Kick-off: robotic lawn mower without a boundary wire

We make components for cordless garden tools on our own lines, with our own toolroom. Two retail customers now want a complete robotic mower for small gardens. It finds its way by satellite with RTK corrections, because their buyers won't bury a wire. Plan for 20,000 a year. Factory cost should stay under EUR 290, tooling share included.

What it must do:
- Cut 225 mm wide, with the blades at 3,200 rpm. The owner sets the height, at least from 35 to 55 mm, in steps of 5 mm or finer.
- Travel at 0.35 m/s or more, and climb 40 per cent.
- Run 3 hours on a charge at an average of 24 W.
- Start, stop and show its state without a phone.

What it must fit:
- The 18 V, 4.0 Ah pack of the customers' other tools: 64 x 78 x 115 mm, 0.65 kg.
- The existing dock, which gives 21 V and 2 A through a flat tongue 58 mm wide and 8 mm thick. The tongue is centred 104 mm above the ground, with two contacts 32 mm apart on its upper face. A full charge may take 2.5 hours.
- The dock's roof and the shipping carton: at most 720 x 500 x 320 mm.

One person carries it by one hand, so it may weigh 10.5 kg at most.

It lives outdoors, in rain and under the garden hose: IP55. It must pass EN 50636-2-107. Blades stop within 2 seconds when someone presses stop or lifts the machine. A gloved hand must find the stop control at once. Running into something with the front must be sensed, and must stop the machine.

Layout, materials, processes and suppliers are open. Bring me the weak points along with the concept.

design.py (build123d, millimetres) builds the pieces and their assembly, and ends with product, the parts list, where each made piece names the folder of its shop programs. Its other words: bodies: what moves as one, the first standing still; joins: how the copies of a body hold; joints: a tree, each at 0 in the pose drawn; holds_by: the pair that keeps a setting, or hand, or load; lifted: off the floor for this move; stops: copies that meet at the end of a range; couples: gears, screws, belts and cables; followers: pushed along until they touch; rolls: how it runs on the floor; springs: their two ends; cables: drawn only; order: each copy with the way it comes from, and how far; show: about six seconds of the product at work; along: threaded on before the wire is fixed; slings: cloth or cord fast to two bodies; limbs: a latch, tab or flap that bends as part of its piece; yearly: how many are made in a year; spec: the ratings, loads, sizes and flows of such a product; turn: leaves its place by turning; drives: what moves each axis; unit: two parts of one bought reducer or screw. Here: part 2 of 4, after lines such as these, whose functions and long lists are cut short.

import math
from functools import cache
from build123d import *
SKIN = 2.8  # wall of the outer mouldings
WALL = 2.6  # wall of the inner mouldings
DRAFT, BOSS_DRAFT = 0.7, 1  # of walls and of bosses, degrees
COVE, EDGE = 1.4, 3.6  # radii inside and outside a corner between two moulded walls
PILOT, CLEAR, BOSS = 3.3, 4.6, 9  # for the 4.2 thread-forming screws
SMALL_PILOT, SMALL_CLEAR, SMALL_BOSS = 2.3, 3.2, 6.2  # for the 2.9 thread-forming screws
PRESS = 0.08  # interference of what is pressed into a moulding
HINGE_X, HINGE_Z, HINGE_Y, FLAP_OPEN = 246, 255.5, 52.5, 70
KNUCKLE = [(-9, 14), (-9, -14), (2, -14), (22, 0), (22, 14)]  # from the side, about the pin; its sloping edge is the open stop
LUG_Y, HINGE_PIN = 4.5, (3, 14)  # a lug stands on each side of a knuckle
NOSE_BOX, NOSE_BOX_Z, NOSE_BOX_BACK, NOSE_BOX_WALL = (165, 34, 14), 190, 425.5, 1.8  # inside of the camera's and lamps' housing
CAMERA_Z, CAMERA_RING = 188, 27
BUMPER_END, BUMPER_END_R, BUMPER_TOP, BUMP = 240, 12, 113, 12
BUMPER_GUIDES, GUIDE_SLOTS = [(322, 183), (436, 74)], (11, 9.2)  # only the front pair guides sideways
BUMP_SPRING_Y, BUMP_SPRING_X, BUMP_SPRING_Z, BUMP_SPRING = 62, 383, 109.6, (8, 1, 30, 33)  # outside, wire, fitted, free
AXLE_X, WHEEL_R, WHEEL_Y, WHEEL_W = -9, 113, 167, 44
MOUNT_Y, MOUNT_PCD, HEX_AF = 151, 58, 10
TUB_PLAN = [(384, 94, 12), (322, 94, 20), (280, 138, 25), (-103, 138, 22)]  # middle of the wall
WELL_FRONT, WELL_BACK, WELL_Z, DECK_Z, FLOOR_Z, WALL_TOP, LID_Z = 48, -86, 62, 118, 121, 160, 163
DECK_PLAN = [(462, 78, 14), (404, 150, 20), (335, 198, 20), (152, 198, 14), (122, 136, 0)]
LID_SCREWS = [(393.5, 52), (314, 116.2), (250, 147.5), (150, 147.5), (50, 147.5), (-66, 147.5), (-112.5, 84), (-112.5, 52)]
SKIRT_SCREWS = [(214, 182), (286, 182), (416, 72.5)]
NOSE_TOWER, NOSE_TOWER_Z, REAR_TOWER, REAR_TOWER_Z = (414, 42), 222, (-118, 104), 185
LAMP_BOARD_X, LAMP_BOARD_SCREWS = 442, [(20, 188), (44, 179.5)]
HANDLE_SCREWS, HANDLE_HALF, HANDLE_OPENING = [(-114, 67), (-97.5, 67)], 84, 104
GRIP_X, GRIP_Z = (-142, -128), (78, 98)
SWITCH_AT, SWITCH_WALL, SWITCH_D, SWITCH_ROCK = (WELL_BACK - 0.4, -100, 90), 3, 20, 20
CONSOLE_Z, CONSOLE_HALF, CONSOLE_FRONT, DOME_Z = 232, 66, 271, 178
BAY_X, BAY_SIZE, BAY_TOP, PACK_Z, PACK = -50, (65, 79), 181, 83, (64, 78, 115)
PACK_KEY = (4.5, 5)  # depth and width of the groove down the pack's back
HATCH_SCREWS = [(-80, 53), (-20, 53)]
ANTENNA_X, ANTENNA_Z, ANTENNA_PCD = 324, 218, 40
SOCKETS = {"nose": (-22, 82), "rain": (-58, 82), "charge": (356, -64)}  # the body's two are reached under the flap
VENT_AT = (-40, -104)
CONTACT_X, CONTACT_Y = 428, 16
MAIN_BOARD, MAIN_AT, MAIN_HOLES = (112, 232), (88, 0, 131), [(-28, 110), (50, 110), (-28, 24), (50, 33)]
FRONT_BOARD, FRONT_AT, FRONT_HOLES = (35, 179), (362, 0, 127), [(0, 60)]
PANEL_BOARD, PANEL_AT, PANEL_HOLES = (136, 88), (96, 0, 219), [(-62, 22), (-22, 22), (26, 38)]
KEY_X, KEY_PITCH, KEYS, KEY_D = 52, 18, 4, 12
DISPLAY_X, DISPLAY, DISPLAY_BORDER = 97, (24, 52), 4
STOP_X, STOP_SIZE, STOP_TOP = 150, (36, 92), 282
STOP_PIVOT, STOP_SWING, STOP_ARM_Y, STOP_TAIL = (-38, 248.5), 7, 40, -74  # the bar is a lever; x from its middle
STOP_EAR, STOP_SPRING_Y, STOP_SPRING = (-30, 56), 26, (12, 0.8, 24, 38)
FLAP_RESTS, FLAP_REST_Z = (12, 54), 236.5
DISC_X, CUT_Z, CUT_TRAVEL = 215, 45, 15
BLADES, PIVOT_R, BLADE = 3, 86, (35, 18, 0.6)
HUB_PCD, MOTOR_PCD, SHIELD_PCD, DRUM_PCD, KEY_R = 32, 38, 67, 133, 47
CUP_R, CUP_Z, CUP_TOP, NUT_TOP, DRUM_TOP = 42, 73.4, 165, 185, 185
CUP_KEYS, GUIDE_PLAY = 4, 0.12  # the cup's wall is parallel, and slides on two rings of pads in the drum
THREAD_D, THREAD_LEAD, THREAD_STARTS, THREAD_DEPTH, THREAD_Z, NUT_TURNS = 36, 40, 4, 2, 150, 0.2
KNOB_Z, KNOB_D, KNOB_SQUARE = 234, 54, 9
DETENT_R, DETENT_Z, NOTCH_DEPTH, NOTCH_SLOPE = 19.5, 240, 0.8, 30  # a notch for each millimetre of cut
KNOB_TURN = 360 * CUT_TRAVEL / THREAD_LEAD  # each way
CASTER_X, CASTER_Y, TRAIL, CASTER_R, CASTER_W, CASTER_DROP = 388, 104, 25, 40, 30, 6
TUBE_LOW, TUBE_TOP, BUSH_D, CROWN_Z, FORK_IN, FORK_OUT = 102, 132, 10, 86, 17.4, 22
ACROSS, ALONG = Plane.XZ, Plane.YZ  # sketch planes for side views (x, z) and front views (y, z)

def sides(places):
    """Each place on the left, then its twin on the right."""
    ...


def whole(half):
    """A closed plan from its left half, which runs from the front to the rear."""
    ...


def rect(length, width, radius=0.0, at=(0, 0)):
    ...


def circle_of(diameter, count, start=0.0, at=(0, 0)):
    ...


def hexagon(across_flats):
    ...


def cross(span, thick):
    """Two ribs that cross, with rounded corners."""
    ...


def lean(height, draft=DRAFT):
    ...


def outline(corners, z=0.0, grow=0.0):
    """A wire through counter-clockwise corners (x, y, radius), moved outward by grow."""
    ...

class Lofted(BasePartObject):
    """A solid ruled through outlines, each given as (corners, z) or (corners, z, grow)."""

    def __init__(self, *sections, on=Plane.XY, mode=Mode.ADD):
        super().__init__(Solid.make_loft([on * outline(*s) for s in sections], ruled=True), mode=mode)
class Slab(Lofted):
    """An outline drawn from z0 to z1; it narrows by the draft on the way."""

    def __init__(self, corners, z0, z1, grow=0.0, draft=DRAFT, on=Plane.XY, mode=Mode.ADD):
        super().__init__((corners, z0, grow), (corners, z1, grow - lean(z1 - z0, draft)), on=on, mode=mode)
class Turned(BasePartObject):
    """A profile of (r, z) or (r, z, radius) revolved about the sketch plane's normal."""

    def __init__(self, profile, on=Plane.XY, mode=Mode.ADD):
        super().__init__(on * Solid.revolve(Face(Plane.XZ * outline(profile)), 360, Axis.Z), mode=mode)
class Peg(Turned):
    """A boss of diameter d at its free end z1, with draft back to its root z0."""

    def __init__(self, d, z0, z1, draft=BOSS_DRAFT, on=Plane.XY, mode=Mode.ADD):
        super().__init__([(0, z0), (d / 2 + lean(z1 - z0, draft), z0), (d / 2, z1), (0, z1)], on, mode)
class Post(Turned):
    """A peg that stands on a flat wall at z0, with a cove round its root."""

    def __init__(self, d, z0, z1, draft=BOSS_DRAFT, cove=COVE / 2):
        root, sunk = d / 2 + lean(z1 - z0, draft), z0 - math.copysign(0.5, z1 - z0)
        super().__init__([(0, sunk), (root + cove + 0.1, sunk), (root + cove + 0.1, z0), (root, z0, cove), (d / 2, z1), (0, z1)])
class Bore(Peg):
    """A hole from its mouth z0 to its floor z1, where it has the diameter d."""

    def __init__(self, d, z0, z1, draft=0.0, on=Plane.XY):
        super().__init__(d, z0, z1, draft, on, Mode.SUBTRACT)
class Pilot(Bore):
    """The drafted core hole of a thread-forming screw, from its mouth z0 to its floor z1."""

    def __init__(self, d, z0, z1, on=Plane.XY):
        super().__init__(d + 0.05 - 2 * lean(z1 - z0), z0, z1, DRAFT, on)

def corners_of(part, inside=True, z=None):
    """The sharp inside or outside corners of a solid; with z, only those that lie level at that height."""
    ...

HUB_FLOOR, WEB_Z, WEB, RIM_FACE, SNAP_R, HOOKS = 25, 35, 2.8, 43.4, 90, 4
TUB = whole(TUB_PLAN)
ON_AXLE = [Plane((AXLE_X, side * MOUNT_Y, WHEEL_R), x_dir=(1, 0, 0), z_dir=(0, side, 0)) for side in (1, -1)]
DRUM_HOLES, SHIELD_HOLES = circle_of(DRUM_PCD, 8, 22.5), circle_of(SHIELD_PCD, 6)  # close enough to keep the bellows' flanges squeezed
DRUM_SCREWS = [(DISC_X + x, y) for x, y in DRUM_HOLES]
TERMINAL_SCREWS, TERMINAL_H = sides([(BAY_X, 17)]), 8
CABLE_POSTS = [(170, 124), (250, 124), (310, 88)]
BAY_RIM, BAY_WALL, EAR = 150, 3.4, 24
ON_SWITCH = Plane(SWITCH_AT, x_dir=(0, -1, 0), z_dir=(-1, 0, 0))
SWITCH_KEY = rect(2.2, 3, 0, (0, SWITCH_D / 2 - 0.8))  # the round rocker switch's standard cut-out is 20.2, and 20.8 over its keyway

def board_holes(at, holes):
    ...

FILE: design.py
def make_tub():
    outer, inner = WALL / 2 + lean(WALL_TOP - DECK_Z), -WALL / 2 - lean(WALL_TOP - FLOOR_Z)
    well, well_floor = whole([(WELL_FRONT, TUB_PLAN[-1][1], 8), (WELL_BACK, *TUB_PLAN[-1][1:])]), WELL_Z + 3
    bay, ears = rect(*BAY_SIZE, 4, (BAY_X, 0)), [x for x, _ in LID_SCREWS[4:6]]
    with BuildPart() as room:
        Slab(TUB, FLOOR_Z, WALL_TOP, grow=inner, draft=-DRAFT)
        fillet(room.edges().group_by(Axis.Z)[0], COVE)
        Slab(well, FLOOR_Z, WALL_TOP, grow=inner, draft=-DRAFT)
        Slab(bay, well_floor, BAY_RIM, grow=BAY_WALL, draft=0.55, mode=Mode.SUBTRACT)
    with BuildPart() as sump:  # the battery bay stands against its back wall
        Slab(well, FLOOR_Z, well_floor, grow=inner, draft=1.5)
        Slab([(x - 10 if x < BAY_X else x, y, r) for x, y, r in bay], well_floor, BAY_RIM, grow=BAY_WALL, draft=0.55, mode=Mode.SUBTRACT)
        fillet(corners_of(sump.part, inside=False) - sump.edges().group_by(Axis.Z)[0] - sump.edges().group_by(Axis.Z)[-1], 2)
        fillet(sump.edges().group_by(Axis.Z)[0], COVE)
    with BuildPart() as cove:  # under the deck, round the well's two ends
        Slab(well, DECK_Z, FLOOR_Z - 1, grow=outer + COVE + 0.1)
        Slab(well, DECK_Z, DECK_Z - 3, grow=outer, draft=1.5)
        fillet(corners_of(cove.part), COVE)
        Slab(rect(ears[0] - ears[1] - EAR + 0.2, 300, 0, (sum(ears) / 2, 0)), FLOOR_Z, DECK_Z - 3, draft=-DRAFT, mode=Mode.SUBTRACT)
    with BuildPart() as tub:
        Slab(TUB, DECK_Z, WALL_TOP, grow=outer)
        Slab(whole(DECK_PLAN), DECK_Z, FLOOR_Z)
        Slab(well, DECK_Z, WELL_Z, grow=outer, draft=1.5)
        fillet(tub.edges().group_by(Axis.Z)[0], EDGE + COVE)
        for x, y in sides(LID_SCREWS[4:6]):  # ears for the screw columns and the handle
            Slab(rect(EAR, 22, 3, (x, y - math.copysign(4, y))), DECK_Z, FLOOR_Z)
        for side in (1, -1):
            Slab(rect(21, 48, 3, (-112, side * 69)), DECK_Z, FLOOR_Z)
        fillet(corners_of(tub.part, z=FLOOR_Z), COVE)
        add(cove.part)
        for mount in ON_AXLE:
            Peg(45, -13, 0, on=mount)
        fillet(corners_of(tub.part).filter_by_position(Axis.X, AXLE_X - 25, AXLE_X + 25), COVE)
        add([room.part, sump.part], mode=Mode.SUBTRACT)
        # columns for the lid's screws, each tied to the wall
        with Locations(*sides(LID_SCREWS)):
            Post(BOSS - 0.6, FLOOR_Z, LID_Z)
        for x, y in sides(LID_SCREWS):
            near = outline(TUB).distance_to_with_closest_points((x, y, 0))[1]
            tie = Plane(((x + near.X) / 2, (y + near.Y) / 2), x_dir=(x - near.X, y - near.Y), z_dir=(0, 0, 1))
            Slab(rect(8.5, 2.2), FLOOR_Z, WALL_TOP - 6, on=tie)
        with Locations(*sides(LID_SCREWS)):
            Pilot(PILOT, LID_Z, LID_Z - 13)
            Bore(3.6, DECK_Z, LID_Z - 15.5, draft=BOSS_DRAFT)
        # gearmotor mounts
        for mount in ON_AXLE:
            with Locations(mount), Locations(*circle_of(MOUNT_PCD, 4, 45)):
                Peg(BOSS - 0.6, -13, 0)
                Pilot(PILOT, 0, -11.5)
            Bore(36.4, 0, -18, draft=BOSS_DRAFT, on=mount)
        # battery bay
        with BuildPart(mode=Mode.SUBTRACT) as pocket:
            Slab(bay, well_floor, BAY_RIM, draft=-0.55)
            fillet(pocket.edges().group_by(Axis.Z)[0], COVE)
            Slab(rect(20, 16, 0, (BAY_X + BAY_SIZE[0] / 2, 0)), PACK_Z - TERMINAL_H - 2, BAY_RIM, draft=-1)
        # a rib in the pack's groove: the wrong way round, the pack stays standing on it
        Slab(rect(PACK_KEY[0] + 2, PACK_KEY[1] - 0.5, 1, (BAY_X - PACK[0] / 2 + PACK_KEY[0] / 2 - 1.2, 0)), well_floor, BAY_RIM, draft=0.55)
        # seat of the main switch
        Bore(SWITCH_D + 7, 5, 0, draft=2, on=ON_SWITCH)
        Bore(SWITCH_D + 0.2, 0, -SWITCH_WALL - 1, on=ON_SWITCH)
        Slab(SWITCH_KEY, 0, -SWITCH_WALL - 1, draft=0, on=ON_SWITCH, mode=Mode.SUBTRACT)
        with Locations(*sides([(BAY_X - 20, BAY_SIZE[1] / 2 - 4), (BAY_X + 20, BAY_SIZE[1] / 2 - 4)])):
            Slab(rect(2.4, 11), well_floor, PACK_Z)
        # bosses for the terminal, the boards, the handle and the contacts
        with Locations(*board_holes(FRONT_AT, FRONT_HOLES)):  # under the floor, so that the sensor board's screw holes are blind
            Post(SMALL_BOSS, DECK_Z, DECK_Z - 2)
        for places, root, top in ((TERMINAL_SCREWS, well_floor, PACK_Z - TERMINAL_H), (board_holes(MAIN_AT, MAIN_HOLES), FLOOR_Z, MAIN_AT[2]),
            (board_holes(FRONT_AT, FRONT_HOLES), FLOOR_Z, FRONT_AT[2])):
            with Locations(*places):
                Post(SMALL_BOSS, root, top)
                Pilot(SMALL_PILOT, top, top - 9)
        with Locations(*sides(HANDLE_SCREWS)):
            Peg(BOSS, FLOOR_Z, DECK_Z + 14)
            Pilot(PILOT, DECK_Z, DECK_Z + 11.5)
        with Locations(*sides([(CONTACT_X, CONTACT_Y)])):
            Peg(SMALL_BOSS, FLOOR_Z, DECK_Z + 12)
            Pilot(SMALL_PILOT, DECK_Z, DECK_Z + 10)
            with Locations((8, 0)):
                Peg(2.7, DECK_Z, DECK_Z - 2)
            with Locations((-13, 0)):
                Bore(6, DECK_Z, FLOOR_Z)
        with Locations(*sides(SKIRT_SCREWS)):
            Bore(CLEAR, DECK_Z, FLOOR_Z)
        with Locations(*sides(CABLE_POSTS)):
            Slab(rect(12, 2, 0.8), FLOOR_Z, FLOOR_Z + 16)
        # opening for the cutting unit
        with Locations((DISC_X, 0)):
            Bore(114, DECK_Z, FLOOR_Z)
        with Locations(*DRUM_SCREWS):
            Post(BOSS - 0.6, DECK_Z, FLOOR_Z - 13.5)
            Pilot(PILOT, FLOOR_Z, FLOOR_Z - 11)
        # caster tubes
        for x, y in sides([(CASTER_X, CASTER_Y)]):
            with Locations((x, y)):
                Peg(16, FLOOR_Z, TUBE_TOP)
                Post(16, DECK_Z, TUBE_LOW, cove=COVE)
                with PolarLocations(0, 2, math.copysign(54, y), 180):
                    Lofted((rect(44, 2.4), FLOOR_Z), (rect(15, 2), TUBE_TOP - 1))
                Bore(BUSH_D - PRESS, TUBE_TOP, TUBE_TOP - 8)
                Bore(BUSH_D - PRESS, TUBE_LOW, TUBE_LOW + 8)
                Bore(9.2, TUBE_TOP - 8, TUBE_LOW + 8, draft=BOSS_DRAFT)
        # bumper guides, and the springs' abutments
        with Locations(*sides(BUMPER_GUIDES)):
            Post(8.4, DECK_Z, BUMPER_TOP - WALL - 0.3)
            Peg(BOSS - 0.6, FLOOR_Z, FLOOR_Z + 5)
            Pilot(PILOT, BUMPER_TOP - WALL - 0.3, FLOOR_Z + 2.5)
            with Locations((0, 8), (0, -8)):
                Slab(rect(14, 2, 0.8), DECK_Z, BUMPER_TOP + 0.2)
        with Locations(*sides([(BUMP_SPRING_X, BUMP_SPRING_Y)])):
            Slab(rect(3, 4, 0, (-1.4, 0)), DECK_Z, BUMP_SPRING_Z - 3.6)
            Slab(rect(24, 2, 0, (11, 0)), DECK_Z, BUMP_SPRING_Z + BUMP_SPRING[0] / 2 + 0.3)
    return tub.part


SEAL_D, SEAL_NIBS = 4, [(x, TUB_PLAN[-1][1]) for x in (-70, 40, 150, 260)] + [(356, TUB_PLAN[0][1])]


def make_lid_seal():
    """A soft cord, 40 Shore A, which the lid keeps squeezed between its screws."""
    path = outline(TUB)
    with BuildPart() as seal:
        with BuildSketch(Plane(path @ 0, z_dir=path % 0)):
            Circle(SEAL_D / 2)
        sweep(path=path)
    return seal.part


KEY_PLACES = [(KEY_X, (k - (KEYS - 1) / 2) * KEY_PITCH) for k in range(KEYS)]
INSERT_HOLE, INSERT_L = 5, 6
HATCH_OPENING = rect(*BAY_SIZE, 4, (BAY_X, 0))
TUBE_Z = 203  # lower end of the height screw's bearing
PLUNGER, PLUNGER_Z = (4, 4, 3), DETENT_Z - 1.2  # body's diameter and length under its collar, ball


def make_lid():
    top = LID_Z + WALL
    rooms = [(TUB, top, DOME_Z, -3, 12), (rect(112, 2 * CONSOLE_HALF - 4, 8, (BAY_X + 11, 0)), DOME_Z - WALL, BAY_TOP, 0, 1.5),
             (rect(CONSOLE_FRONT - 2, 2 * CONSOLE_HALF, 6, (CONSOLE_FRONT / 2 + 1, 0)), DOME_Z - WALL, CONSOLE_Z, 0, 2)]
    with BuildPart() as lid:
        Slab(TUB, LID_Z, top, grow=15)
        for plan, z0, z1, grow, draft in rooms:
            Slab(plan, z0, z1, grow, draft)
        with Locations((ANTENNA_X, 0)):
            Peg(96, DOME_Z, ANTENNA_Z, draft=2)
        for z in (DOME_Z, ANTENNA_Z, CONSOLE_Z):
            fillet(corners_of(lid.part, False, z), 3)
        for z in (top, DOME_Z, BAY_TOP):
            fillet(corners_of(lid.part, z=z), WALL / 2)
        for plan, z0, z1, grow, draft in rooms:
            Slab(plan, z0 - WALL, z1 - WALL, grow - WALL + lean(WALL, draft), draft, mode=Mode.SUBTRACT)
        with Locations((ANTENNA_X, 0)):
            Bore(96 - 2 * WALL, DOME_Z - WALL, ANTENNA_Z - WALL, draft=2)
        for z in (DOME_Z, BAY_TOP, ANTENNA_Z, CONSOLE_Z):
            fillet(corners_of(lid.part, z=z - WALL), WALL / 2)
        with Locations(*sides([REAR_TOWER])):
            Slab(rect(22, 22, 9, (1, 0)), LID_Z, top)
            Post(14, top, REAR_TOWER_Z)
        with Locations((ANTENNA_X, 0)):
            Bore(12, ANTENNA_Z - WALL, ANTENNA_Z)  # the lead's plug passes
            Turned([(25.2, ANTENNA_Z - WALL - 6), (26.8, ANTENNA_Z - WALL - 6), (27, ANTENNA_Z - WALL), (25, ANTENNA_Z - WALL)])  # a rib under the O-ring
            with Locations(*circle_of(ANTENNA_PCD, 3)):
                Bore(4.5, ANTENNA_Z - WALL, ANTENNA_Z)
        fillet(corners_of(lid.part, z=ANTENNA_Z - WALL), COVE / 2)
        # ribs take the height screw's thrust and the hinge's load to the console's walls
        with BuildPart():
            rib = lambda length: Lofted((rect(length, 1.9), CONSOLE_Z - WALL), (rect(length, 1.4), TUBE_Z + 6))
            with Locations((DISC_X, 0)), PolarLocations(0, 3, 60, 90):
                rib(160)
            with Locations(*sides([(DISC_X + 30, HINGE_Y)])):
                rib(60)
            Slab(*rooms[-1][:3], grow=-WALL / 2, draft=rooms[-1][4], mode=Mode.INTERSECT)
        # groove for the seal
        with BuildPart():
            Slab(TUB, LID_Z, LID_Z - 6, grow=4.4, draft=1)
            Slab(TUB, LID_Z, LID_Z - 6, grow=-4.4, draft=-1, mode=Mode.SUBTRACT)
            with BuildPart(mode=Mode.SUBTRACT):
                Slab(TUB, LID_Z, LID_Z - 6, grow=2.7, draft=-1)
                Slab(TUB, LID_Z, LID_Z - 6, grow=-2.7, draft=1, mode=Mode.SUBTRACT)
        fillet(corners_of(lid.part, z=LID_Z), 0.5)
        with Locations(*sides(SEAL_NIBS)), Locations((0, 2.65), (0, -2.65)):  # they keep the seal in while the lid is handled
            Peg(1.5, LID_Z, WALL_TOP + 0.4)
        with Locations(*sides(LID_SCREWS)):
            Bore(CLEAR, LID_Z, top)
        with Locations(*sides([REAR_TOWER])):
            Bore(9.4, LID_Z, REAR_TOWER_Z - WALL, draft=1)
            Bore(CLEAR, REAR_TOWER_Z - WALL, REAR_TOWER_Z)
        with Locations(*SOCKETS.values(), VENT_AT):
            Bore(12.2, DOME_Z - WALL, DOME_Z)
        # battery opening, with a collar under it; the pack stands proud of it, so that a hand can grip it
        Slab(HATCH_OPENING, BAY_TOP - WALL, BAY_TOP - 12, grow=3)
        fillet(corners_of(lid.part, z=BAY_TOP - WALL), COVE / 2)
        Slab(HATCH_OPENING, BAY_TOP, BAY_TOP - 12, grow=1.2, draft=1, mode=Mode.SUBTRACT)
        with Locations(*sides(HATCH_SCREWS)):
            Peg(10, BAY_TOP - WALL, BAY_TOP - 10)
            Bore(INSERT_HOLE, BAY_TOP, BAY_TOP - 8)
        # console: keys, display, panel board, stop housing, flap
        with Locations(*KEY_PLACES):
            Bore(KEY_D + 0.6, CONSOLE_Z - WALL, CONSOLE_Z)
        Slab(rect(*DISPLAY, 2, (DISPLAY_X, 0)), CONSOLE_Z - WALL, CONSOLE_Z, mode=Mode.SUBTRACT)
        Slab(rect(*DISPLAY, 2, (DISPLAY_X, 0)), CONSOLE_Z - 1, CONSOLE_Z, grow=DISPLAY_BORDER + 0.15, draft=-2, mode=Mode.SUBTRACT)
        with Locations(*board_holes(PANEL_AT, PANEL_HOLES)):
            Peg(SMALL_BOSS - 0.4, CONSOLE_Z - WALL, PANEL_AT[2] + 1.6)
            Pilot(SMALL_PILOT, PANEL_AT[2] + 1.6, CONSOLE_Z - 2.4)
        with Locations((STOP_X, 0)):
            with Locations(*sides([STOP_EAR])):
                Peg(SMALL_BOSS - 0.4, CONSOLE_Z - WALL, CONSOLE_Z - 10)
                Pilot(SMALL_PILOT, CONSOLE_Z, CONSOLE_Z - 8)
            with Locations(*sides([(0, STOP_SPRING_Y)])), PolarLocations(0, 2, 0, 180):  # pegs in the springs
                Lofted((rect(STOP_SPRING[0] - 2.2, 1.6), CONSOLE_Z), (rect(STOP_SPRING[0] - 3.6, 1.4), CONSOLE_Z + 7))
        with Locations(*sides([FLAP_RESTS])):
            Peg(9.4, CONSOLE_Z - 1, FLAP_REST_Z)
            Bore(6.1, FLAP_REST_Z, FLAP_REST_Z - 3)
        with Locations(*sides([(HINGE_X, HINGE_Y - LUG_Y), (HINGE_X, HINGE_Y + LUG_Y)])):
            at = lambda length: rect(length, 4, 0, (3.8 - length / 2, 0))
            Lofted((at(18), CONSOLE_Z, 0.35), (at(8), HINGE_Z + 1.6, 0.05), (rect(4, 4), HINGE_Z + 3.6))
        heel, toe = [Vector(corner).rotate(Axis.Z, -FLAP_OPEN) for corner in KNUCKLE[2:4]]
        crest, foot = heel + (toe - heel) * 0.7, heel + (toe - heel) * ((CONSOLE_Z - HINGE_Z - heel.Y) / (toe.Y - heel.Y))
        with Locations(*sides([(HINGE_X, HINGE_Y)])):  # the open flap's knuckles land on these ramps
            Lofted((rect(foot.X + 2, 5.4, 0, (foot.X / 2 - 1, 0)), CONSOLE_Z), (rect(1, 5.2, 0, (crest.X - 0.5, 0)), HINGE_Z + crest.Y))
        with Locations((HINGE_X, 0, HINGE_Z)):
            Bore(HINGE_PIN[0] - 0.05, -HINGE_Y - 8, HINGE_Y + 8, on=ACROSS)
        # bearing of the height screw, with a tick for each millimetre of cut
        with Locations((DISC_X, 0)):
            Peg(25.6, CONSOLE_Z - WALL, TUBE_Z)
            Peg(26, CONSOLE_Z, KNOB_Z)
            Bore(20.3, TUBE_Z, KNOB_Z, draft=0.5)
            for length, count in ((3, 2 * CUT_TRAVEL + 1), (6, 2 * CUT_TRAVEL // 5 + 1)):
                with PolarLocations(KNOB_D / 2 + 1.5 + length / 2, count, -KNOB_TURN, 2 * KNOB_TURN, endpoint=True):
                    Slab(rect(length, 1.2), CONSOLE_Z, CONSOLE_Z - 0.4, draft=10, mode=Mode.SUBTRACT)
            with Locations((-DETENT_R, 0)):
                Peg(7.4, CONSOLE_Z, PLUNGER_Z)
                Bore(PLUNGER[0] - 0.05, PLUNGER_Z, PLUNGER_Z - PLUNGER[1] - 0.5)
    return lid.part


HANDLE_FRONT = WELL_BACK - 3
HANDLE_TOP = [(GRIP_X[0] - 40, GRIP_Z[1]), (GRIP_X[1] + 0.5, GRIP_Z[1]), (GRIP_X[1] + 5.5, DECK_Z), (HANDLE_FRONT + 40, DECK_Z)]  # from the side


def make_handle():
    """The bar hangs below the deck, so that a gloved hand passes over it and down behind the well."""
    plan, low = whole([(HANDLE_FRONT, HANDLE_HALF, 6), (GRIP_X[0] - 0.5, HANDLE_HALF, 16)]), GRIP_Z[0]
    fingers = rect(60, HANDLE_OPENING, 8, (GRIP_X[1] + 30, 0))
    with BuildPart() as handle:
        Slab(plan, DECK_Z, low, draft=1)
        Slab(fingers, DECK_Z, low, draft=-1, mode=Mode.SUBTRACT)
        fillet(corners_of(handle.part, inside=False) - handle.edges().group_by(Axis.Z)[0] - handle.edges().group_by(Axis.Z)[-1], SKIN + 2.2)
        fillet(handle.edges().group_by(Axis.Z)[0], EDGE)
        with BuildPart(mode=Mode.SUBTRACT) as room:
            Slab(plan, DECK_Z, low + SKIN, grow=-SKIN, draft=1)
            Slab(fingers, DECK_Z, low + SKIN, grow=SKIN, draft=-1, mode=Mode.SUBTRACT)
            fillet(corners_of(room.part, inside=False) - room.edges().group_by(Axis.Z)[0] - room.edges().group_by(Axis.Z)[-1], 2.2)
            fillet(room.edges().group_by(Axis.Z)[0], COVE)
        with Locations(*sides(HANDLE_SCREWS)):
            Post(12.6, low + SKIN, DECK_Z, draft=DRAFT, cove=1)
            Bore(8.6, low, DECK_Z - 3, draft=DRAFT)
            Bore(CLEAR, DECK_Z - 3, DECK_Z)
        Slab([*HANDLE_TOP[:3], (HANDLE_TOP[2][0], DECK_Z + 5), (HANDLE_TOP[0][0], DECK_Z + 5)], -100, 100, draft=0, on=ACROSS, mode=Mode.SUBTRACT)
        with Locations((sum(GRIP_X) / 2, 0), *sides([(-130, 68)])):  # drains
            Bore(4, low, low + SKIN)
    return handle.part


GASKET_T, GASKET_GAP, GASKET_EDGES = 3, 2, (1.5, 6)  # closed-cell foam, squeezed by a third
HATCH_FLANGE, HATCH_ROOF = BAY_TOP + GASKET_GAP + 2, PACK_Z + PACK[2] + 3.4


def make_battery_hatch():
    with BuildPart() as hatch:
        Slab(rect(86, 122, 9, (BAY_X, 0)), BAY_TOP, HATCH_FLANGE, draft=3)
        Slab(HATCH_OPENING, HATCH_FLANGE, HATCH_ROOF + 2.4, grow=3.6, draft=1)
        fillet(hatch.edges().group_by(Axis.Z)[-1], EDGE)
        Slab(HATCH_OPENING, BAY_TOP, BAY_TOP + GASKET_GAP, grow=7.2, draft=3, mode=Mode.SUBTRACT)
        fillet(corners_of(hatch.part, z=BAY_TOP + GASKET_GAP), 1)
        Slab(HATCH_OPENING, BAY_TOP, HATCH_ROOF, grow=1.2, draft=1, mode=Mode.SUBTRACT)
        fillet(corners_of(hatch.part), COVE)
        with Locations(*sides(HATCH_SCREWS)):
            Bore(4.5, BAY_TOP, HATCH_FLANGE)
    return hatch.part


def make_hatch_gasket():
    with BuildPart() as gasket:
        Slab(HATCH_OPENING, 0, GASKET_T, grow=GASKET_EDGES[1], draft=0)
        Slab(HATCH_OPENING, 0, GASKET_T, grow=GASKET_EDGES[0], draft=0, mode=Mode.SUBTRACT)
    return gasket.part


PAD = (40, 54, 5)


def make_battery_pad():
    with BuildPart() as pad:
        Slab(rect(*PAD[:2], 5), 0, PAD[2], draft=0)
    return pad.part


def make_keypad():
    plan, board, top = rect(22, KEYS * KEY_PITCH + 4, 4, (KEY_X, 0)), PANEL_AT[2] + 1.6, CONSOLE_Z - WALL - 0.1
    with BuildPart() as keypad:
        Slab(plan, board - 0.3, top, draft=1)
        Slab(plan, board - 0.3, top - 1, grow=-2, draft=1, mode=Mode.SUBTRACT)
        with BuildPart():  # the sealing bead; between lid and board the rim is squeezed by an eighth
            Slab(plan, top, top + 1, grow=-0.3, draft=12)
            Slab(plan, top, top + 1, grow=-2, draft=-12, mode=Mode.SUBTRACT)
        with Locations(*KEY_PLACES):
            Turned([(0, top), (KEY_D / 2, top), (KEY_D / 2 - 0.2, CONSOLE_Z + 2, 1.5), (0, CONSOLE_Z + 2)])
            Bore(8, top - 1, CONSOLE_Z - 0.5, draft=2)
            Peg(3.6, CONSOLE_Z - 0.5, board + 5.7, draft=2)
    return keypad.part


def make_display_window():
    with BuildPart() as window:
        Slab(rect(*DISPLAY, 2), 0, 1, grow=DISPLAY_BORDER, draft=0)
    return window.part


CONTACT_T, CONTACT_W, CONTACT_BENDS, CONTACT_LEGS, CONTACT_R = 0.35, 10, (35, -65), (22, 19, 6), 1
CONTACT_HEEL, CONTACT_HOLES = 9, [(-6, 2), (0, SMALL_CLEAR), (8, 3)]  # for the lead, the screw and the peg


def make_charge_contact():
    """A leaf that the dock's tongue lifts; the screw hole is at the origin and the foot's top at z = 0."""
    with BuildPart() as contact:
        with BuildSketch(ACROSS):
            with BuildLine():
                at, way = Vector(-CONTACT_HEEL, -CONTACT_T / 2), Vector(1, 0)
                for leg, bend in zip(CONTACT_LEGS, (*CONTACT_BENDS, 0)):
                    at = Line(at, at + way * leg) @ 1
                    if bend:
                        arc = JernArc(at, way, CONTACT_R + CONTACT_T / 2, -bend)
                        at, way = arc @ 1, arc % 1
            trace(line_width=CONTACT_T)
        extrude(amount=CONTACT_W / 2, both=True)
        for x, d in CONTACT_HOLES:
            with Locations((x, 0)):
                Bore(d, 0, -CONTACT_T)
    return contact.part


# ---------------------------------------------------------------- stop bar; the origin is on the ground under its middle
STOP_PLAN, STOP_OPENING = rect(STOP_SIZE[0] + 0.6, STOP_SIZE[1] + 0.6, 15), rect(STOP_SIZE[0] + 5.2, STOP_SIZE[1] + 1.4, 15, (0.6, 0))
# pressed right down, the hem's front lands on the console
STOP_HEM = STOP_PIVOT[1] + (CONSOLE_Z - STOP_PIVOT[1] + (STOP_PLAN[0][0] - STOP_PIVOT[0]) * math.sin(math.radians(STOP_SWING))) / math.cos(math.radians(STOP_SWING))
STOP_MAGNET_Z, STOP_SEAT, STOP_RIM, STOP_ARM, HOOD = CONSOLE_Z + 1.2, CONSOLE_Z + STOP_SPRING[2], STOP_TOP - 14, 4, 19
STOP_PIN_TIP = STOP_ARM_Y - STOP_ARM / 2 - 3  # past the inner cheek


def make_stop_button():
    """A lever on two arms, which cannot cock. Their tails rest on the console, and lift the magnets off the sensors when the bar is pressed."""
    roof, (px, pz), cup = STOP_TOP - 2.6, STOP_PIVOT, 6.45
    with BuildPart() as arms:
        with Locations(*sides([(0, STOP_ARM_Y)])):
            Slab(rect(-13 - STOP_TAIL, STOP_ARM, 0, ((STOP_TAIL - 13) / 2, 0)), STOP_HEM, pz + 4)
        Slab([(STOP_TAIL + 4, STOP_HEM, 0), (0, STOP_HEM, 0), (0, pz + 3.4, 0), (px - 1.5, pz + 3.4, 5), (STOP_TAIL + 4, STOP_HEM + 1, 0)], -50, 50, draft=0, on=ACROSS,
             mode=Mode.INTERSECT)
        with Locations(*sides([(STOP_TAIL, STOP_ARM_Y)])):
            Lofted((rect(22, STOP_ARM, 0, (15, 0)), STOP_HEM), (rect(3, STOP_ARM - 0.3, 0, (5.5, 0)), CONSOLE_Z + 1))
            Turned([(0, CONSOLE_Z), (cup - 0.2, CONSOLE_Z), (cup, STOP_HEM), (cup - 0.05, STOP_HEM + 1.2), (0, STOP_HEM + 1.2)])
            Bore(10.1, STOP_HEM + 3, STOP_MAGNET_Z, draft=DRAFT)
        with Locations((px, 0, pz)):
            Bore(HINGE_PIN[0] + 0.2, -50, 50, on=ACROSS)
    with BuildPart() as bar:
        Slab(STOP_PLAN, STOP_HEM, STOP_TOP, draft=1)
        fillet(bar.edges().group_by(Axis.Z)[-1], 5)
        add(arms.part)
        fillet(corners_of(bar.part).filter_by_position(Axis.X, px / 2, 0), COVE)
        with BuildPart(mode=Mode.SUBTRACT) as room:
            Slab(STOP_PLAN, STOP_HEM, roof, grow=-2.4, draft=1)
            fillet(room.edges().group_by(Axis.Z)[-1], 2.6)
        with Locations(*sides([(0, STOP_SPRING_Y)])):  # each spring's seat and peg
            Lofted((cross(15, 1.8), roof), (cross(14, 1.3), STOP_SEAT))
            fillet(corners_of(bar.part, z=roof), 0.7)
            Lofted((cross(STOP_SPRING[0] - 2.2, 1.3), STOP_SEAT), (cross(STOP_SPRING[0] - 3.6, 1.2), STOP_SEAT - 6))
    return bar.part


def make_stop_housing():
    (px, pz), back, skin = STOP_PIVOT, STOP_TAIL - 11, 1.8
    collar = lean(STOP_RIM - CONSOLE_Z)
    hoods = [rect(-4 - back, HOOD, 3.5, (back / 2 - 2, side * STOP_ARM_Y)) for side in (1, -1)]
    roof = lambda down: [(back - 1, CONSOLE_Z, 0), (0, CONSOLE_Z, 0), (0, pz + 6.2 - down, 0), (px - 7, pz + 6.2 - down, 20), (back - 1, pz - 0.4 - down, 0)]
    with BuildPart() as covers:  # a hood over each arm
        for hood in hoods:
            Slab(hood, CONSOLE_Z, pz + 7, grow=0.2)
        Slab(roof(0), -60, 60, draft=0, on=ACROSS, mode=Mode.INTERSECT)
        fillet(corners_of(covers.part, inside=False) - covers.edges().group_by(Axis.Z)[0], 1.5 * skin)
    with BuildPart() as tunnels:
        for hood in hoods:
            Slab(hood, CONSOLE_Z, pz + 7, grow=0.2 - skin)
        Slab(roof(skin), -60, 60, draft=0, on=ACROSS, mode=Mode.INTERSECT)
        fillet(corners_of(tunnels.part, inside=False) - tunnels.edges().group_by(Axis.Z)[0], skin / 2)
        with Locations(*sides([(px, STOP_ARM_Y)])), Locations((0, STOP_ARM / 2 + 1.2), (0, -STOP_ARM / 2 - 1.2)):  # cheeks
            Slab(rect(9, 2.1, 0.5), pz + 7, pz - 4, mode=Mode.SUBTRACT)
    with BuildPart() as housing:
        Slab(STOP_OPENING, CONSOLE_Z, STOP_RIM, grow=collar + 2.2)
        add(covers.part)
        for side in (1, -1):
            Slab(rect(12, 16, 3, (STOP_EAR[0], side * (STOP_EAR[1] - 2))), CONSOLE_Z, CONSOLE_Z + WALL)
        Slab(STOP_OPENING, CONSOLE_Z, STOP_RIM, grow=collar, mode=Mode.SUBTRACT)
        add(tunnels.part, mode=Mode.SUBTRACT)
        with Locations(*sides([STOP_EAR])):
            Bore(SMALL_CLEAR, CONSOLE_Z, CONSOLE_Z + WALL)
        with Locations((px, 0, pz)):
            for side in (1, -1):
                Bore(HINGE_PIN[0] - 0.05, side * 60, side * STOP_PIN_TIP, on=ACROSS)
        with Locations(*sides([(0, 20)])), Locations((STOP_OPENING[0][0] + 1, 0), (STOP_OPENING[1][0] - 1, 0)):  # drains
            Slab(rect(8, 10), CONSOLE_Z, CONSOLE_Z + 1.5, draft=5, mode=Mode.SUBTRACT)
    return housing.part


def coil(outside, wire, fitted, _free):
    with BuildPart() as spring:
        Turned([(outside / 2 - wire, 0), (outside / 2, 0), (outside / 2, fitted), (outside / 2 - wire, fitted)])
    return spring.part


def make_stop_spring():
    return coil(*STOP_SPRING)


def make_bumper_spring():
    return coil(*BUMP_SPRING)

# ---------------------------------------------------------------- cutting unit; the origin is on the ground under the spindle
KEY_PLACES_CUP, KEY_Z, KEY_W = circle_of(2 * KEY_R, CUP_KEYS), CUP_TOP - 12, 6
KEY_PLAN = [(CUP_R - 1.5, -KEY_W / 2, 0), (KEY_R + KEY_W / 2, 0.1 - KEY_W / 2, 2.8), (KEY_R + KEY_W / 2, KEY_W / 2 - 0.1, 2.8), (CUP_R - 1.5, KEY_W / 2, 0)]
MOTOR_Z, SHIELD_TOP = CUP_Z + 3, CUP_Z
BELLOWS_GAP = 1.6  # its flanges are 2 thick
CAP_HOLE = (-29.5, 0)
MOTOR_HOLES, HUB_HOLES = circle_of(MOTOR_PCD, 4, 45), circle_of(HUB_PCD, 3, 60)


def thread_ridge(start, first, turns, play=0.0):
    """One start of the nut's trapezoidal thread, right-handed, from so many turns past NUT_Z; with no play it is the screw's groove."""
    inner, outer, flank = THREAD_D / 2 - THREAD_DEPTH + 1.4 * play, THREAD_D / 2 + 1, math.tan(math.radians(30))
    half = lambda r: THREAD_LEAD / THREAD_STARTS / 4 + (r - THREAD_D / 2 + THREAD_DEPTH / 2) * flank - play
    z = NUT_Z + first * THREAD_LEAD
    section = Face(Plane.XZ * outline([(inner, z - half(inner)), (outer, z - half(outer)), (outer, z + half(outer)), (inner, z + half(inner))]))
    ridge = Solid.sweep(section, Edge.make_helix(THREAD_LEAD, THREAD_LEAD * turns, THREAD_D / 2, center=(0, 0, z)), is_frenet=True)
    return ridge.rotate(Axis.Z, 360 * (first + start / THREAD_STARTS))


NUT_Z, SPIGOT_TOP, RING_Z, THREAD_TOP = NUT_TOP - 14, KNOB_Z + 12, CONSOLE_Z - 5, NUT_TOP + CUT_TRAVEL


def make_height_screw():
    collar = THREAD_TOP
    with BuildPart() as screw:
        Turned([(14.3, THREAD_Z), (THREAD_D / 2, THREAD_Z + 0.6), (THREAD_D / 2, collar - 0.1), (21, collar + 0.3), (21, TUBE_Z - 1.3), (11.5, TUBE_Z - 0.3),
                (10, TUBE_Z - 0.3), (10, RING_Z - 1.4), (8.65, RING_Z - 1.4), (8.65, RING_Z + 1.4),
                (10, RING_Z + 1.4), (10, KNOB_Z - 1), (9.2, KNOB_Z + 0.2), (0, KNOB_Z + 0.2), (0, KNOB_Z - 3), (6.3, KNOB_Z - 3), (6.9, collar), (12.8, collar - 0.5),
                (13.8, collar - 2)])
        for start in range(THREAD_STARTS):
            for first in (-0.625, 0):
                add(thread_ridge(start, first, 0.625), mode=Mode.SUBTRACT)
        Slab(rect(KNOB_SQUARE, KNOB_SQUARE), KNOB_Z + 0.2, SPIGOT_TOP, draft=0)  # whichever start is taken, the knob goes on with its pointer right
        Pilot(PILOT, SPIGOT_TOP, KNOB_Z + 0.5)
    return screw.part


def make_height_knob():
    top, flank = KNOB_Z + 18, NOTCH_DEPTH / math.tan(math.radians(NOTCH_SLOPE))
    roof, cove = top - 2.4, 0.95
    thrust_ring = [(10.4, roof, cove), (10.6, KNOB_Z), (12.8, KNOB_Z), (13, roof, COVE)]
    notched_ring = [(DETENT_R - 1.15, roof, COVE), (DETENT_R - 1, DETENT_Z), (DETENT_R + 1, DETENT_Z), (DETENT_R + 1.15, roof, 1.2)]
    with BuildPart() as knob:
        Turned([(KNOB_D / 2 - 2.2, KNOB_Z - 1), (KNOB_D / 2, KNOB_Z - 1), (KNOB_D / 2 - 1.5, top, 3), (5.2, top), (5, SPIGOT_TOP + 2.6),
                (CLEAR / 2, SPIGOT_TOP + 2.6), (CLEAR / 2, SPIGOT_TOP), (0.1, SPIGOT_TOP),
                (0.1, KNOB_Z + 0.3), (8.1, KNOB_Z + 0.3), (8.3, roof, cove), *thrust_ring, *notched_ring, (KNOB_D / 2 - 3.6, roof, 1.2)])
        with PolarLocations(DETENT_R, THREAD_LEAD):
            Slab([(-flank, DETENT_Z), (flank, DETENT_Z), (0, DETENT_Z + NOTCH_DEPTH)], -1.4, 1.4, draft=0, on=ALONG, mode=Mode.SUBTRACT)
        with PolarLocations(KNOB_D / 2 - 0.5, 18):
            Lofted((rect(3, 2.4), KNOB_Z - 1), (rect(2, 1.6, 0, (-1.3, 0)), top - 4))
        Slab([(12, -2), (23, -0.3), (23, 0.3), (12, 2)], top, top - 0.5, draft=10, mode=Mode.SUBTRACT)  # pointer
        Slab(rect(KNOB_SQUARE + 0.04, KNOB_SQUARE + 0.04), SPIGOT_TOP, KNOB_Z, draft=-0.55, mode=Mode.SUBTRACT)
    return knob.part


SEAL_SEAT, MOTOR_SPIGOT, LIMITER = (10, 20, 5), 2, (4.5, 6, 3, 9, 0.8)  # the limiter's bore, barrel and length, its flange's diameter and thickness
SEAL_Z = MOTOR_Z - MOTOR_SPIGOT - SEAL_SEAT[2]


def make_motor_cup():
    """One bore takes the shaft seal and the motor's spigot, and so centres the shaft in the lip."""
    floor, seat = CUP_R - WALL - lean(CUP_TOP - MOTOR_Z, 0.6), SEAL_SEAT[1] / 2
    with BuildPart() as keys:  # they also take the cap's screws
        with PolarLocations(0, CUP_KEYS):
            Slab(KEY_PLAN, CUP_TOP, KEY_Z - 1, draft=0)
        Turned([(CUP_R - 2, KEY_Z - 0.04), (CUP_R + 10, KEY_Z + 0.1), (CUP_R + 10, CUP_TOP), (CUP_R - 2, CUP_TOP)], mode=Mode.INTERSECT)
    with BuildPart() as cup:
        Turned([(seat + 0.4, MOTOR_Z), (seat, MOTOR_Z - 0.4), (seat, SEAL_Z), (seat - 3, SEAL_Z), (seat - 3, SEAL_Z - 2), (seat + 2.6, SEAL_Z - 2), (seat + 2.8, CUP_Z),
                (37, CUP_Z), (37.2, CUP_Z + BELLOWS_GAP), (CUP_R - 0.6, CUP_Z + BELLOWS_GAP), (CUP_R, CUP_Z + BELLOWS_GAP + 1.5),
                (CUP_R, CUP_TOP), (CUP_R - WALL, CUP_TOP), (floor, MOTOR_Z + 1.2), (36, MOTOR_Z)])
        add(keys.part)
        with Locations(*KEY_PLACES_CUP):
            Pilot(SMALL_PILOT, CUP_TOP, KEY_Z + 2)
        with PolarLocations(CUP_R + 0.7, CUP_KEYS):
            Slab(rect(3, 2.4, 0.6), CUP_TOP, KEY_Z + 2, draft=1, mode=Mode.SUBTRACT)
        with Locations(*MOTOR_HOLES):
            Bore(LIMITER[1] - PRESS, CUP_Z, MOTOR_Z)
        with Locations(*SHIELD_HOLES):
            Peg(SMALL_BOSS, MOTOR_Z, CUP_Z + 10.5)
            Pilot(SMALL_PILOT, CUP_Z, CUP_Z + 8.5)
    return cup.part


def make_cup_cap():
    top, bore = CUP_TOP + WALL, THREAD_D / 2 + 0.4
    with BuildPart() as cap:
        Turned([(bore + 0.2, CUP_TOP), (CUP_R - 5, CUP_TOP), (CUP_R - 4.9, CUP_TOP - 4), (CUP_R - WALL - 0.5, CUP_TOP - 4), (CUP_R - WALL - 0.15, CUP_TOP),
                (CUP_R, CUP_TOP), (CUP_R - 0.1, top),
                (bore + 3, top, COVE), (bore + 2.6, NUT_TOP), (bore + 0.2, NUT_TOP), (bore, NUT_Z + THREAD_LEAD * NUT_TURNS / 2)])
        add([thread_ridge(start, 0, NUT_TURNS, 0.2) for start in range(THREAD_STARTS)])
        with PolarLocations(0, CUP_KEYS):
            Slab(KEY_PLAN, CUP_TOP, top)
        with PolarLocations(0, CUP_KEYS, 180 / CUP_KEYS):
            Lofted((rect(18, 2, 0, (29, 0)), top), (rect(2, 1.6, 0, (20.6, 0)), NUT_TOP - 3))
        with Locations(*KEY_PLACES_CUP):
            Bore(SMALL_CLEAR, CUP_TOP, top)
        Slab(rect(12, 15, 2, CAP_HOLE), CUP_TOP, top, draft=0, mode=Mode.SUBTRACT)  # the motor's plugs pass
    return cap.part


DRUM_FOOT, DRUM_FLANGE = 100, FLOOR_Z + 4.4


PAD_R, PAD_TOP, PAD_TURNS, PAD_DRAFT = CUP_R + GUIDE_PLAY, CUP_TOP - CUT_TRAVEL, (35, 55), 0.6  # the lower ring's and the upper's


def pad_section(z, face):
    """Of a rib in the drum, from its face out into the wall."""
    return rect(PAD_R + 2 - face, 11 - 2 * lean(z - DRUM_FOOT, 3), 0, ((PAD_R + 2 + face) / 2, 0)), z


def make_drum():
    """Four ribs come nearest to the cup at the foot and four 50 mm higher, where the cup's wall is at every height of cut."""
    bore = lambda z: CUP_R + 0.9 + lean(z - DRUM_FOOT, PAD_DRAFT)
    with BuildPart() as drum:
        Turned([(bore(DRUM_FOOT), DRUM_FOOT), (45.3, DRUM_FOOT), (45.7, FLOOR_Z + BELLOWS_GAP, COVE), (60.8, FLOOR_Z + BELLOWS_GAP, 0.5), (61, FLOOR_Z),
                (72, FLOOR_Z), (71.8, DRUM_FLANGE), (46.7, DRUM_FLANGE, COVE), (46, DRUM_TOP), (bore(DRUM_TOP), DRUM_TOP)])
        with PolarLocations(0, CUP_KEYS, PAD_TURNS[0]):
            Lofted(pad_section(DRUM_FOOT, PAD_R), pad_section(DRUM_FOOT + 10, PAD_R + lean(10, PAD_DRAFT)), pad_section(DRUM_FOOT + 16, PAD_R + 1.5))
        with PolarLocations(0, CUP_KEYS, PAD_TURNS[1]):
            Lofted(pad_section(DRUM_FOOT, PAD_R + lean(PAD_TOP - DRUM_FOOT, PAD_DRAFT)), pad_section(PAD_TOP, PAD_R), pad_section(PAD_TOP + 6, PAD_R + 1.6))
        with PolarLocations(KEY_R, CUP_KEYS):  # keyways; their floors are the lower stop
            Slab(rect(16, KEY_W + 0.3), KEY_Z - CUT_TRAVEL, DRUM_TOP, draft=-DRAFT, mode=Mode.SUBTRACT)
        with PolarLocations(0, len(DRUM_HOLES)):
            Lofted((rect(23, 2, 0, (56.5, 0)), DRUM_FLANGE), (rect(2, 1.5, 0, (46, 0)), DRUM_FLANGE + 12))
        with Locations(*DRUM_HOLES):
            Bore(CLEAR, FLOOR_Z, DRUM_FLANGE)
    return drum.part


FOLDS, FOLD_IN, FOLD_OUT, FOLD_T = 4, 46.4, 53, 1.8


def make_bellows():
    low, high = CUP_Z + 2, FLOOR_Z
    folds = [(FOLD_OUT if k % 2 else FOLD_IN, low + (high - low) * k / (2 * FOLDS)) for k in range(2 * FOLDS + 1)]
    with BuildPart() as bellows:
        Turned([(37.6, CUP_Z), (FOLD_IN + FOLD_T, CUP_Z), *[(r + FOLD_T, z) for r, z in folds], (60, high), (60, high + 2), (FOLD_IN, high + 2, COVE), *reversed(folds),
                (37.6, low)])
    return bellows.part


SHIELD_PLAN, SHIELD_HEM, SHIELD_DRAFT = whole([(122, 50, 40), (72, 122, 20), (-122, 122, 115)]), CUT_Z - 10, 6
SHIELD_MOUTH = [(60, SHIELD_HEM), (130, SHIELD_HEM), (130, CUT_Z + 5), (78, CUT_Z + 5)]  # from the side; here the grass comes in, behind the comb
SHIELD_SLOTS, SLOT_PITCH, SLOT_W = 13, 14, 8
CLAMP_RIB_R, CLAMP_RIB_H = 39.5, 7.5  # under the bellows' flange, which it keeps squeezed between the screws


def make_blade_shield():
    """It rides with the cutter, and its wall reaches below the blades at the sides and at the back."""
    under = SHIELD_TOP - WALL
    with BuildPart() as shield:
        Slab(SHIELD_PLAN, SHIELD_HEM, SHIELD_TOP, draft=SHIELD_DRAFT)
        fillet(shield.edges().group_by(Axis.Z)[-1], 7.5)
        with BuildPart(mode=Mode.SUBTRACT) as room:
            Slab(SHIELD_PLAN, SHIELD_HEM, under, grow=-WALL, draft=SHIELD_DRAFT)
            fillet(room.edges().group_by(Axis.Z)[-1], 5)
        Peg(52, under, HUB_Z + 4)  # labyrinth
        Bore(48, HUB_Z + 4, SHIELD_TOP, draft=BOSS_DRAFT)
        Turned([(CLAMP_RIB_R - 0.95, under), (CLAMP_RIB_R - 0.8, under - CLAMP_RIB_H), (CLAMP_RIB_R + 0.8, under - CLAMP_RIB_H), (CLAMP_RIB_R + 0.95, under)])
        with PolarLocations(0, 8, 22.5):
            Lofted((rect(50, 2, 0, (83, 0)), SHIELD_TOP), (rect(30, 1.4, 0, (76, 0)), SHIELD_TOP + 5))
        Slab(SHIELD_MOUTH, -130, 130, draft=0, on=ACROSS, mode=Mode.SUBTRACT)
        with GridLocations(0, SLOT_PITCH, 1, SHIELD_SLOTS):  # the stubble combs out through these, under the blades
            Slab(rect(70, SLOT_W, 0, (-95, 0)), SHIELD_HEM, CUT_Z - 2, draft=4, mode=Mode.SUBTRACT)
        with Locations(*SHIELD_HOLES):
            Bore(SMALL_CLEAR, under, SHIELD_TOP)
    return shield.part


HUB_Z, HUB_FLANGE, HUB_PILOT, SHAFT_D = CUT_Z + 12, (44, 8), 16, 8
GUARD_Z, GUARD_BEARING = CUT_Z - 5, (12, 28, 8)  # the top of the guard disc, on which its 6001 bearing stands
HUB_SHOULDER, HUB_NOSE, HUB_JOURNAL = HUB_Z - GUARD_Z - GUARD_BEARING[2], HUB_Z - GUARD_Z - 0.3, GUARD_BEARING[0] - 0.01
HUB_TOP, SET_SCREW_Z, SET_SCREW_SINK = HUB_Z + HUB_FLANGE[1], HUB_Z + HUB_FLANGE[1] / 2, (4.5, 10)


def make_blade_hub():
    """The origin is the middle of the face that the carrier bears on."""
    bore, journal, pilot, (flange, thick) = SHAFT_D / 2, HUB_JOURNAL / 2, HUB_PILOT / 2, HUB_FLANGE
    with BuildPart() as hub:
        Turned([(bore, -HUB_NOSE), (journal - 0.5, -HUB_NOSE), (journal, 0.5 - HUB_NOSE), (journal, -HUB_SHOULDER), (pilot - 0.3, -HUB_SHOULDER),
                (pilot, 0.3 - HUB_SHOULDER), (pilot, 0), (flange / 2, 0), (flange / 2, thick), (bore + 0.3, thick), (bore, thick - 0.3)])
        with Locations(*HUB_HOLES):
            Bore(4, 0, thick)
        with Locations((0, 0, SET_SCREW_Z - HUB_Z)):
            Bore(4, 0, flange / 2, on=ALONG)
            Bore(SET_SCREW_SINK[0], flange / 2, flange / 2 - SET_SCREW_SINK[1], on=ALONG)
    return hub.part


PIVOTS, SHOULDER = circle_of(2 * PIVOT_R, BLADES), (6, 1)


def make_blade_carrier():
    low, disc, seat = HUB_Z - LIMITER[2], CUT_Z + 2, CUT_Z + SHOULDER[1]
    with BuildPart() as carrier:
        Turned([(HUB_PILOT / 2 + 0.05, low), (40, low), (54, disc), (97, disc, 3), (97.4, disc + 9), (95, disc + 9), (94.6, disc + 3), (54.8, disc + 3),
                (40.8, HUB_Z), (30.2, HUB_Z), (29.9, HUB_Z + 9.5), (28.2, HUB_Z + 9.5), (27.9, HUB_Z), (HUB_PILOT / 2 + 0.05, HUB_Z)])
        with Locations(*PIVOTS):
            Peg(11, disc, seat, draft=20)
            Peg(10.5, disc + 3, seat + 8)
            Bore(INSERT_HOLE, seat, seat + 8)
        with PolarLocations(0, 6, 30):
            Lofted((rect(44, 2.2, 0, (73.5, 0)), disc + 2), (rect(51, 1.6, 0, (70, 0)), disc + 7))
        with Locations(*HUB_HOLES):
            Bore(LIMITER[1] - PRESS, low, HUB_Z)
    return carrier.part


GUARD_D, GUARD_T, GUARD_SCREWS = 194, 1.5, circle_of(72, 3, 60)
GUARD_HOLES = [(25, [(0, 0)]), (SMALL_CLEAR, GUARD_SCREWS), (13, PIVOTS)]  # the blades' screws are reached through the last


def make_guard_disc():
    """It idles on its own bearing, and so stands still on the stubble."""
    with BuildPart() as guard:
        with BuildSketch():
            Circle(GUARD_D / 2)
            for d, places in GUARD_HOLES:
                with Locations(*places):
                    Circle(d / 2, mode=Mode.SUBTRACT)
        extrude(amount=GUARD_T)
    return guard.part


GUARD_FLANGE = 42


def make_guard_hub():
    """The bearing's outer ring is shut in between the lip and the disc; the origin is on the disc."""
    seat, wide = (GUARD_BEARING[1] - PRESS) / 2, GUARD_BEARING[2]
    with BuildPart() as hub:
        Turned([(seat + 0.4, 0), (GUARD_FLANGE, 0), (GUARD_FLANGE - 0.1, 3), (seat + 3, 3), (seat + 2.8, wide + 1.5), (seat - 1.5, wide + 1.5), (seat - 1.5, wide),
                (seat, wide), (seat, 0.4)])
        with PolarLocations(0, 6):
            Lofted((rect(20, 2, 0, (25.5, 0)), 3), (rect(18, 1.6, 0, (24.5, 0)), 7))
        with Locations(*GUARD_SCREWS):
            Peg(SMALL_BOSS, 3, 10.6)
            Pilot(SMALL_PILOT, 0, 8.8)
    return hub.part


BLADE_HEEL, BLADE_HOLE, BEVEL = 9, 6.3, 20


def make_blade():
    length, width, thick = BLADE
    run = thick / math.tan(math.radians(BEVEL))
    with BuildPart() as blade:
        Slab([(-width / 2, 0), (width / 2, 0), (width / 2 - run, thick), (run - width / 2, thick)], -BLADE_HEEL, length - BLADE_HEEL, draft=0, on=ALONG)
        Bore(BLADE_HOLE, 0, thick)
    return blade.part


BLADE_SCREW_HEAD, BLADE_SCREW_L, RELIEF = (10, 2.8), 7, (3, 1)


def make_blade_screw():
    """The origin is under the head; the shank points down."""
    (head, high), (shoulder, step), (neck, wide) = BLADE_SCREW_HEAD, SHOULDER, RELIEF
    with BuildPart() as screw:
        Turned([(0, -step - BLADE_SCREW_L), (2, -step - BLADE_SCREW_L), (2, -step - wide), (neck / 2, -step - wide), (neck / 2, -step), (shoulder / 2, -step),
                (shoulder / 2, 0), (head / 2, 0), (head / 2, high - 1), (head / 2 - 1, high), (0, high)])
        Slab(hexagon(3), high, high - 2, draft=0, mode=Mode.SUBTRACT)
    return screw.part


# ---------------------------------------------------------------- casters; the origin is on the ground under the swivel
FORK_TOP, PIN_D, PIN_HEAD, GROOVE = TUBE_LOW - 1, 8, (12, 2), (7, 0.95)
AXLE_D, DISTANCE_TUBE = PIN_D - 0.02, (8.2, 11.5, CASTER_W - 14)  # the axle slides through the standing inner rings and the tube between them
STEM_D, LIFT_MAGNET = PIN_D - 0.1, (8.1, 24, 6)  # the stem keeps its play when the bushes close in their seats
STEM_L, AXLE_L = TUBE_TOP + 1 + CASTER_DROP + LIFT_MAGNET[2] - CROWN_Z, 2 * FORK_OUT + 0.4


def make_caster_fork():
    crown = CROWN_Z + 3.5
    leg = [(-14, crown), (-13.6, CROWN_Z - 8, 10), (TRAIL - 6, CASTER_R - 9, 9), (TRAIL + 9, CASTER_R - 9, 8), (TRAIL + 10, crown)]
    with BuildPart() as fork:
        Slab(leg, -30, 30, draft=0, on=ACROSS)
        Slab(rect(100, 2 * FORK_OUT), CASTER_R - 10, crown, grow=-0.1, draft=-DRAFT, mode=Mode.INTERSECT)
        with BuildPart(mode=Mode.SUBTRACT) as gap:
            Slab(rect(100, 2 * FORK_IN), CROWN_Z, CASTER_R - 10, grow=0.4, draft=-DRAFT)
            fillet(gap.edges().group_by(Axis.Z)[-1].filter_by(Axis.X), 2)
        Post(15, crown, FORK_TOP, cove=COVE)
        Lofted((rect(46, 2.4, 0, (10, 0)), crown), (rect(14, 2), FORK_TOP - 2))
        Lofted((rect(2.4, 40), crown), (rect(2, 14), FORK_TOP - 2))
        Bore(STEM_D - PRESS, CROWN_Z, FORK_TOP)
        with Locations((TRAIL, 0, CASTER_R)):
            for side in (1, -1):
                Bore(PIN_D + 0.1, 0, side * 30, on=ACROSS)
    return fork.part


def make_caster_wheel():
    w, r, seat = CASTER_W / 2, CASTER_R, (22 - PRESS) / 2
    guide = DISTANCE_TUBE[1] / 2 + 0.3  # a web keeps the tube in line until the axle is in
    half = [(guide, 0), (guide + 0.4, 1), (9.8, 1.1, 1), (10, w - 7), (seat, w - 7), (seat, w - 0.5), (11.5, w), (13.2, w), (13.5, 1.5), (r - 3.8, 1.5), (r - 3.6, w), (r - 1.6, w, 1),
            (r - 0.4, w / 2, 40), (r, 0)]
    with BuildPart() as wheel:
        Turned(half + [(p[0], -p[1], *p[2:]) for p in reversed(half[1:-1])])
        for side in (1, -1):
            with PolarLocations(25, 6):
                Slab(rect(25, 1.8), side, side * (w - 3), draft=1)
    return wheel.part


def grooved_pin(d, length):
    """A headed pin with the groove for an E-clip at this length; the origin is under the head."""
    (head, high), (groove, wide), r = PIN_HEAD, GROOVE, d / 2
    with BuildPart() as pin:
        Turned([(0, -high), (head / 2 - 0.4, -high), (head / 2, 0.4 - high), (head / 2, 0), (r, 0), (r, length), (groove / 2, length), (groove / 2, length + wide),
                (r, length + wide), (r, length + 2.8), (r - 0.6, length + 3.4), (0, length + 3.4)])
    return pin.part


def make_caster_stem():
    return grooved_pin(STEM_D, STEM_L)


def make_caster_axle():
    return grooved_pin(AXLE_D, AXLE_L)


# ---------------------------------------------------------------- circuit boards, bare
LAMP_BOARD, LAMP_AT = (150, 30), (LAMP_BOARD_X - 1.6, 0, NOSE_BOX_Z)
LAMP_HOLES = [(side * y, z - LAMP_AT[2]) for y, z in LAMP_BOARD_SCREWS for side in (1, -1)]
LENS_HOLE = (0, CAMERA_Z - LAMP_AT[2], 15)


def bare_board(size, holes):
    with BuildPart() as board:
        Slab(rect(*size, 3), 0, 1.6, draft=0)
        for x, y, *d in holes:
            with Locations((x, y)):
                Bore(d[0] if d else SMALL_CLEAR, 0, 1.6)
    return board.part


def make_main_board():
    return bare_board(MAIN_BOARD, sides(MAIN_HOLES))


def make_sensor_board():
    return bare_board(FRONT_BOARD, sides(FRONT_HOLES))


def make_panel_board():
    return bare_board(PANEL_BOARD, sides(PANEL_HOLES))


def make_lamp_board():
    return bare_board(LAMP_BOARD, LAMP_HOLES + [LENS_HOLE])


def make_sonar_sleeve():
    with BuildPart() as sleeve:
        Turned([(8, 0), (8, -12), (6.5, -12), (6.5, -13.5), (10.35, -13.5), (10.35, 0)])
    return sleeve.part


# ---------------------------------------------------------------- bought parts
def turned(*profile):
    with BuildPart() as part:
        Turned(profile)
    return part.part


def ring(bore, outside, high, z=0.0):
    return turned((bore / 2, z), (outside / 2, z), (outside / 2, z + high), (bore / 2, z + high))


def tapping_screw(d, length):
    with BuildPart() as screw:
        Turned([(0, -length), (0.1 * d, -length), (d / 2, 0.8 * d - length), (d / 2, 0), (0.95 * d, 0), (0.95 * d, 0.48 * d), (0.62 * d, 0.83 * d), (0, 0.83 * d)])
        Slab(hexagon(0.7 * d), 0.83 * d, 0.3 * d, draft=0, mode=Mode.SUBTRACT)
    return screw.part


def button_screw(length):
    with BuildPart() as screw:
        Turned([(0, -length), (1.55, -length), (2, 0.48 - length), (2, 0), (3.8, 0), (3.8, 0.33), (3.45, 0.88), (1.6, 2.2), (0, 2.2)])
        Slab(hexagon(2.5), 2.2, 0.9, draft=0, mode=Mode.SUBTRACT)
    return screw.part


def make_wheel_screw():
    with BuildPart() as screw:
        Turned([(0, -16), (1.9, -16), (2.5, -15.4), (2.5, 0), (4.25, 0), (4.25, 4.5), (3.85, 5), (0, 5)])
        Slab(hexagon(4), 5, 2.3, draft=0, mode=Mode.SUBTRACT)
    return screw.part


def make_set_screw():
    with BuildPart() as screw:
        Turned([(0, -6), (1.55, -6), (2, -5.52), (2, 0), (0, 0)])
        Slab(hexagon(2), 0, -2.3, draft=0, mode=Mode.SUBTRACT)
    return screw.part


def make_e_clip():
    with BuildPart() as clip:
        Turned([(3.5, 0), (7, 0), (7, 0.9), (3.5, 0.9)])
        Slab([(0, -3), (8, -3), (8, 3), (0, 3)], 0, 0.9, draft=0, mode=Mode.SUBTRACT)
    return clip.part


def o_ring(bore, cord):
    with BuildPart() as seal:
        Torus((bore + cord) / 2, cord / 2)
    return seal.part


def lip_seal(shaft, outside, wide):
    return turned((shaft / 2 - 0.15, 0.8), (shaft / 2 + 1, 0), (outside / 2 + 0.1, 0), (outside / 2 + 0.1, wide), (outside / 2 - 1.2, wide),
                  (outside / 2 - 1.2, 1.4), (shaft / 2 + 1.6, 1.4), (shaft / 2 + 1, wide - 1), (shaft / 2 - 0.15, wide - 1.6))


# Gearmotor: z points outward from the face of the tub's mount.
# Its two 6001 bearings are pressed on the bare output shaft, and go into the nose with it, between a shoulder and a retaining ring.
GEARBOX_BACK, MOTOR_BACK, FLANGE_T, NOSE_END, OUTPUT_BEARINGS = -44, -96, 4, 21, (-1, 7)
OUTPUT_RING_Z, OUTPUT_RING = OUTPUT_BEARINGS[1] + 8.05, (29.4, 1.2)  # DIN 472 for a bore of 28: groove, thickness
SHAFT_END = WHEEL_Y + HUB_FLOOR - MOUNT_Y
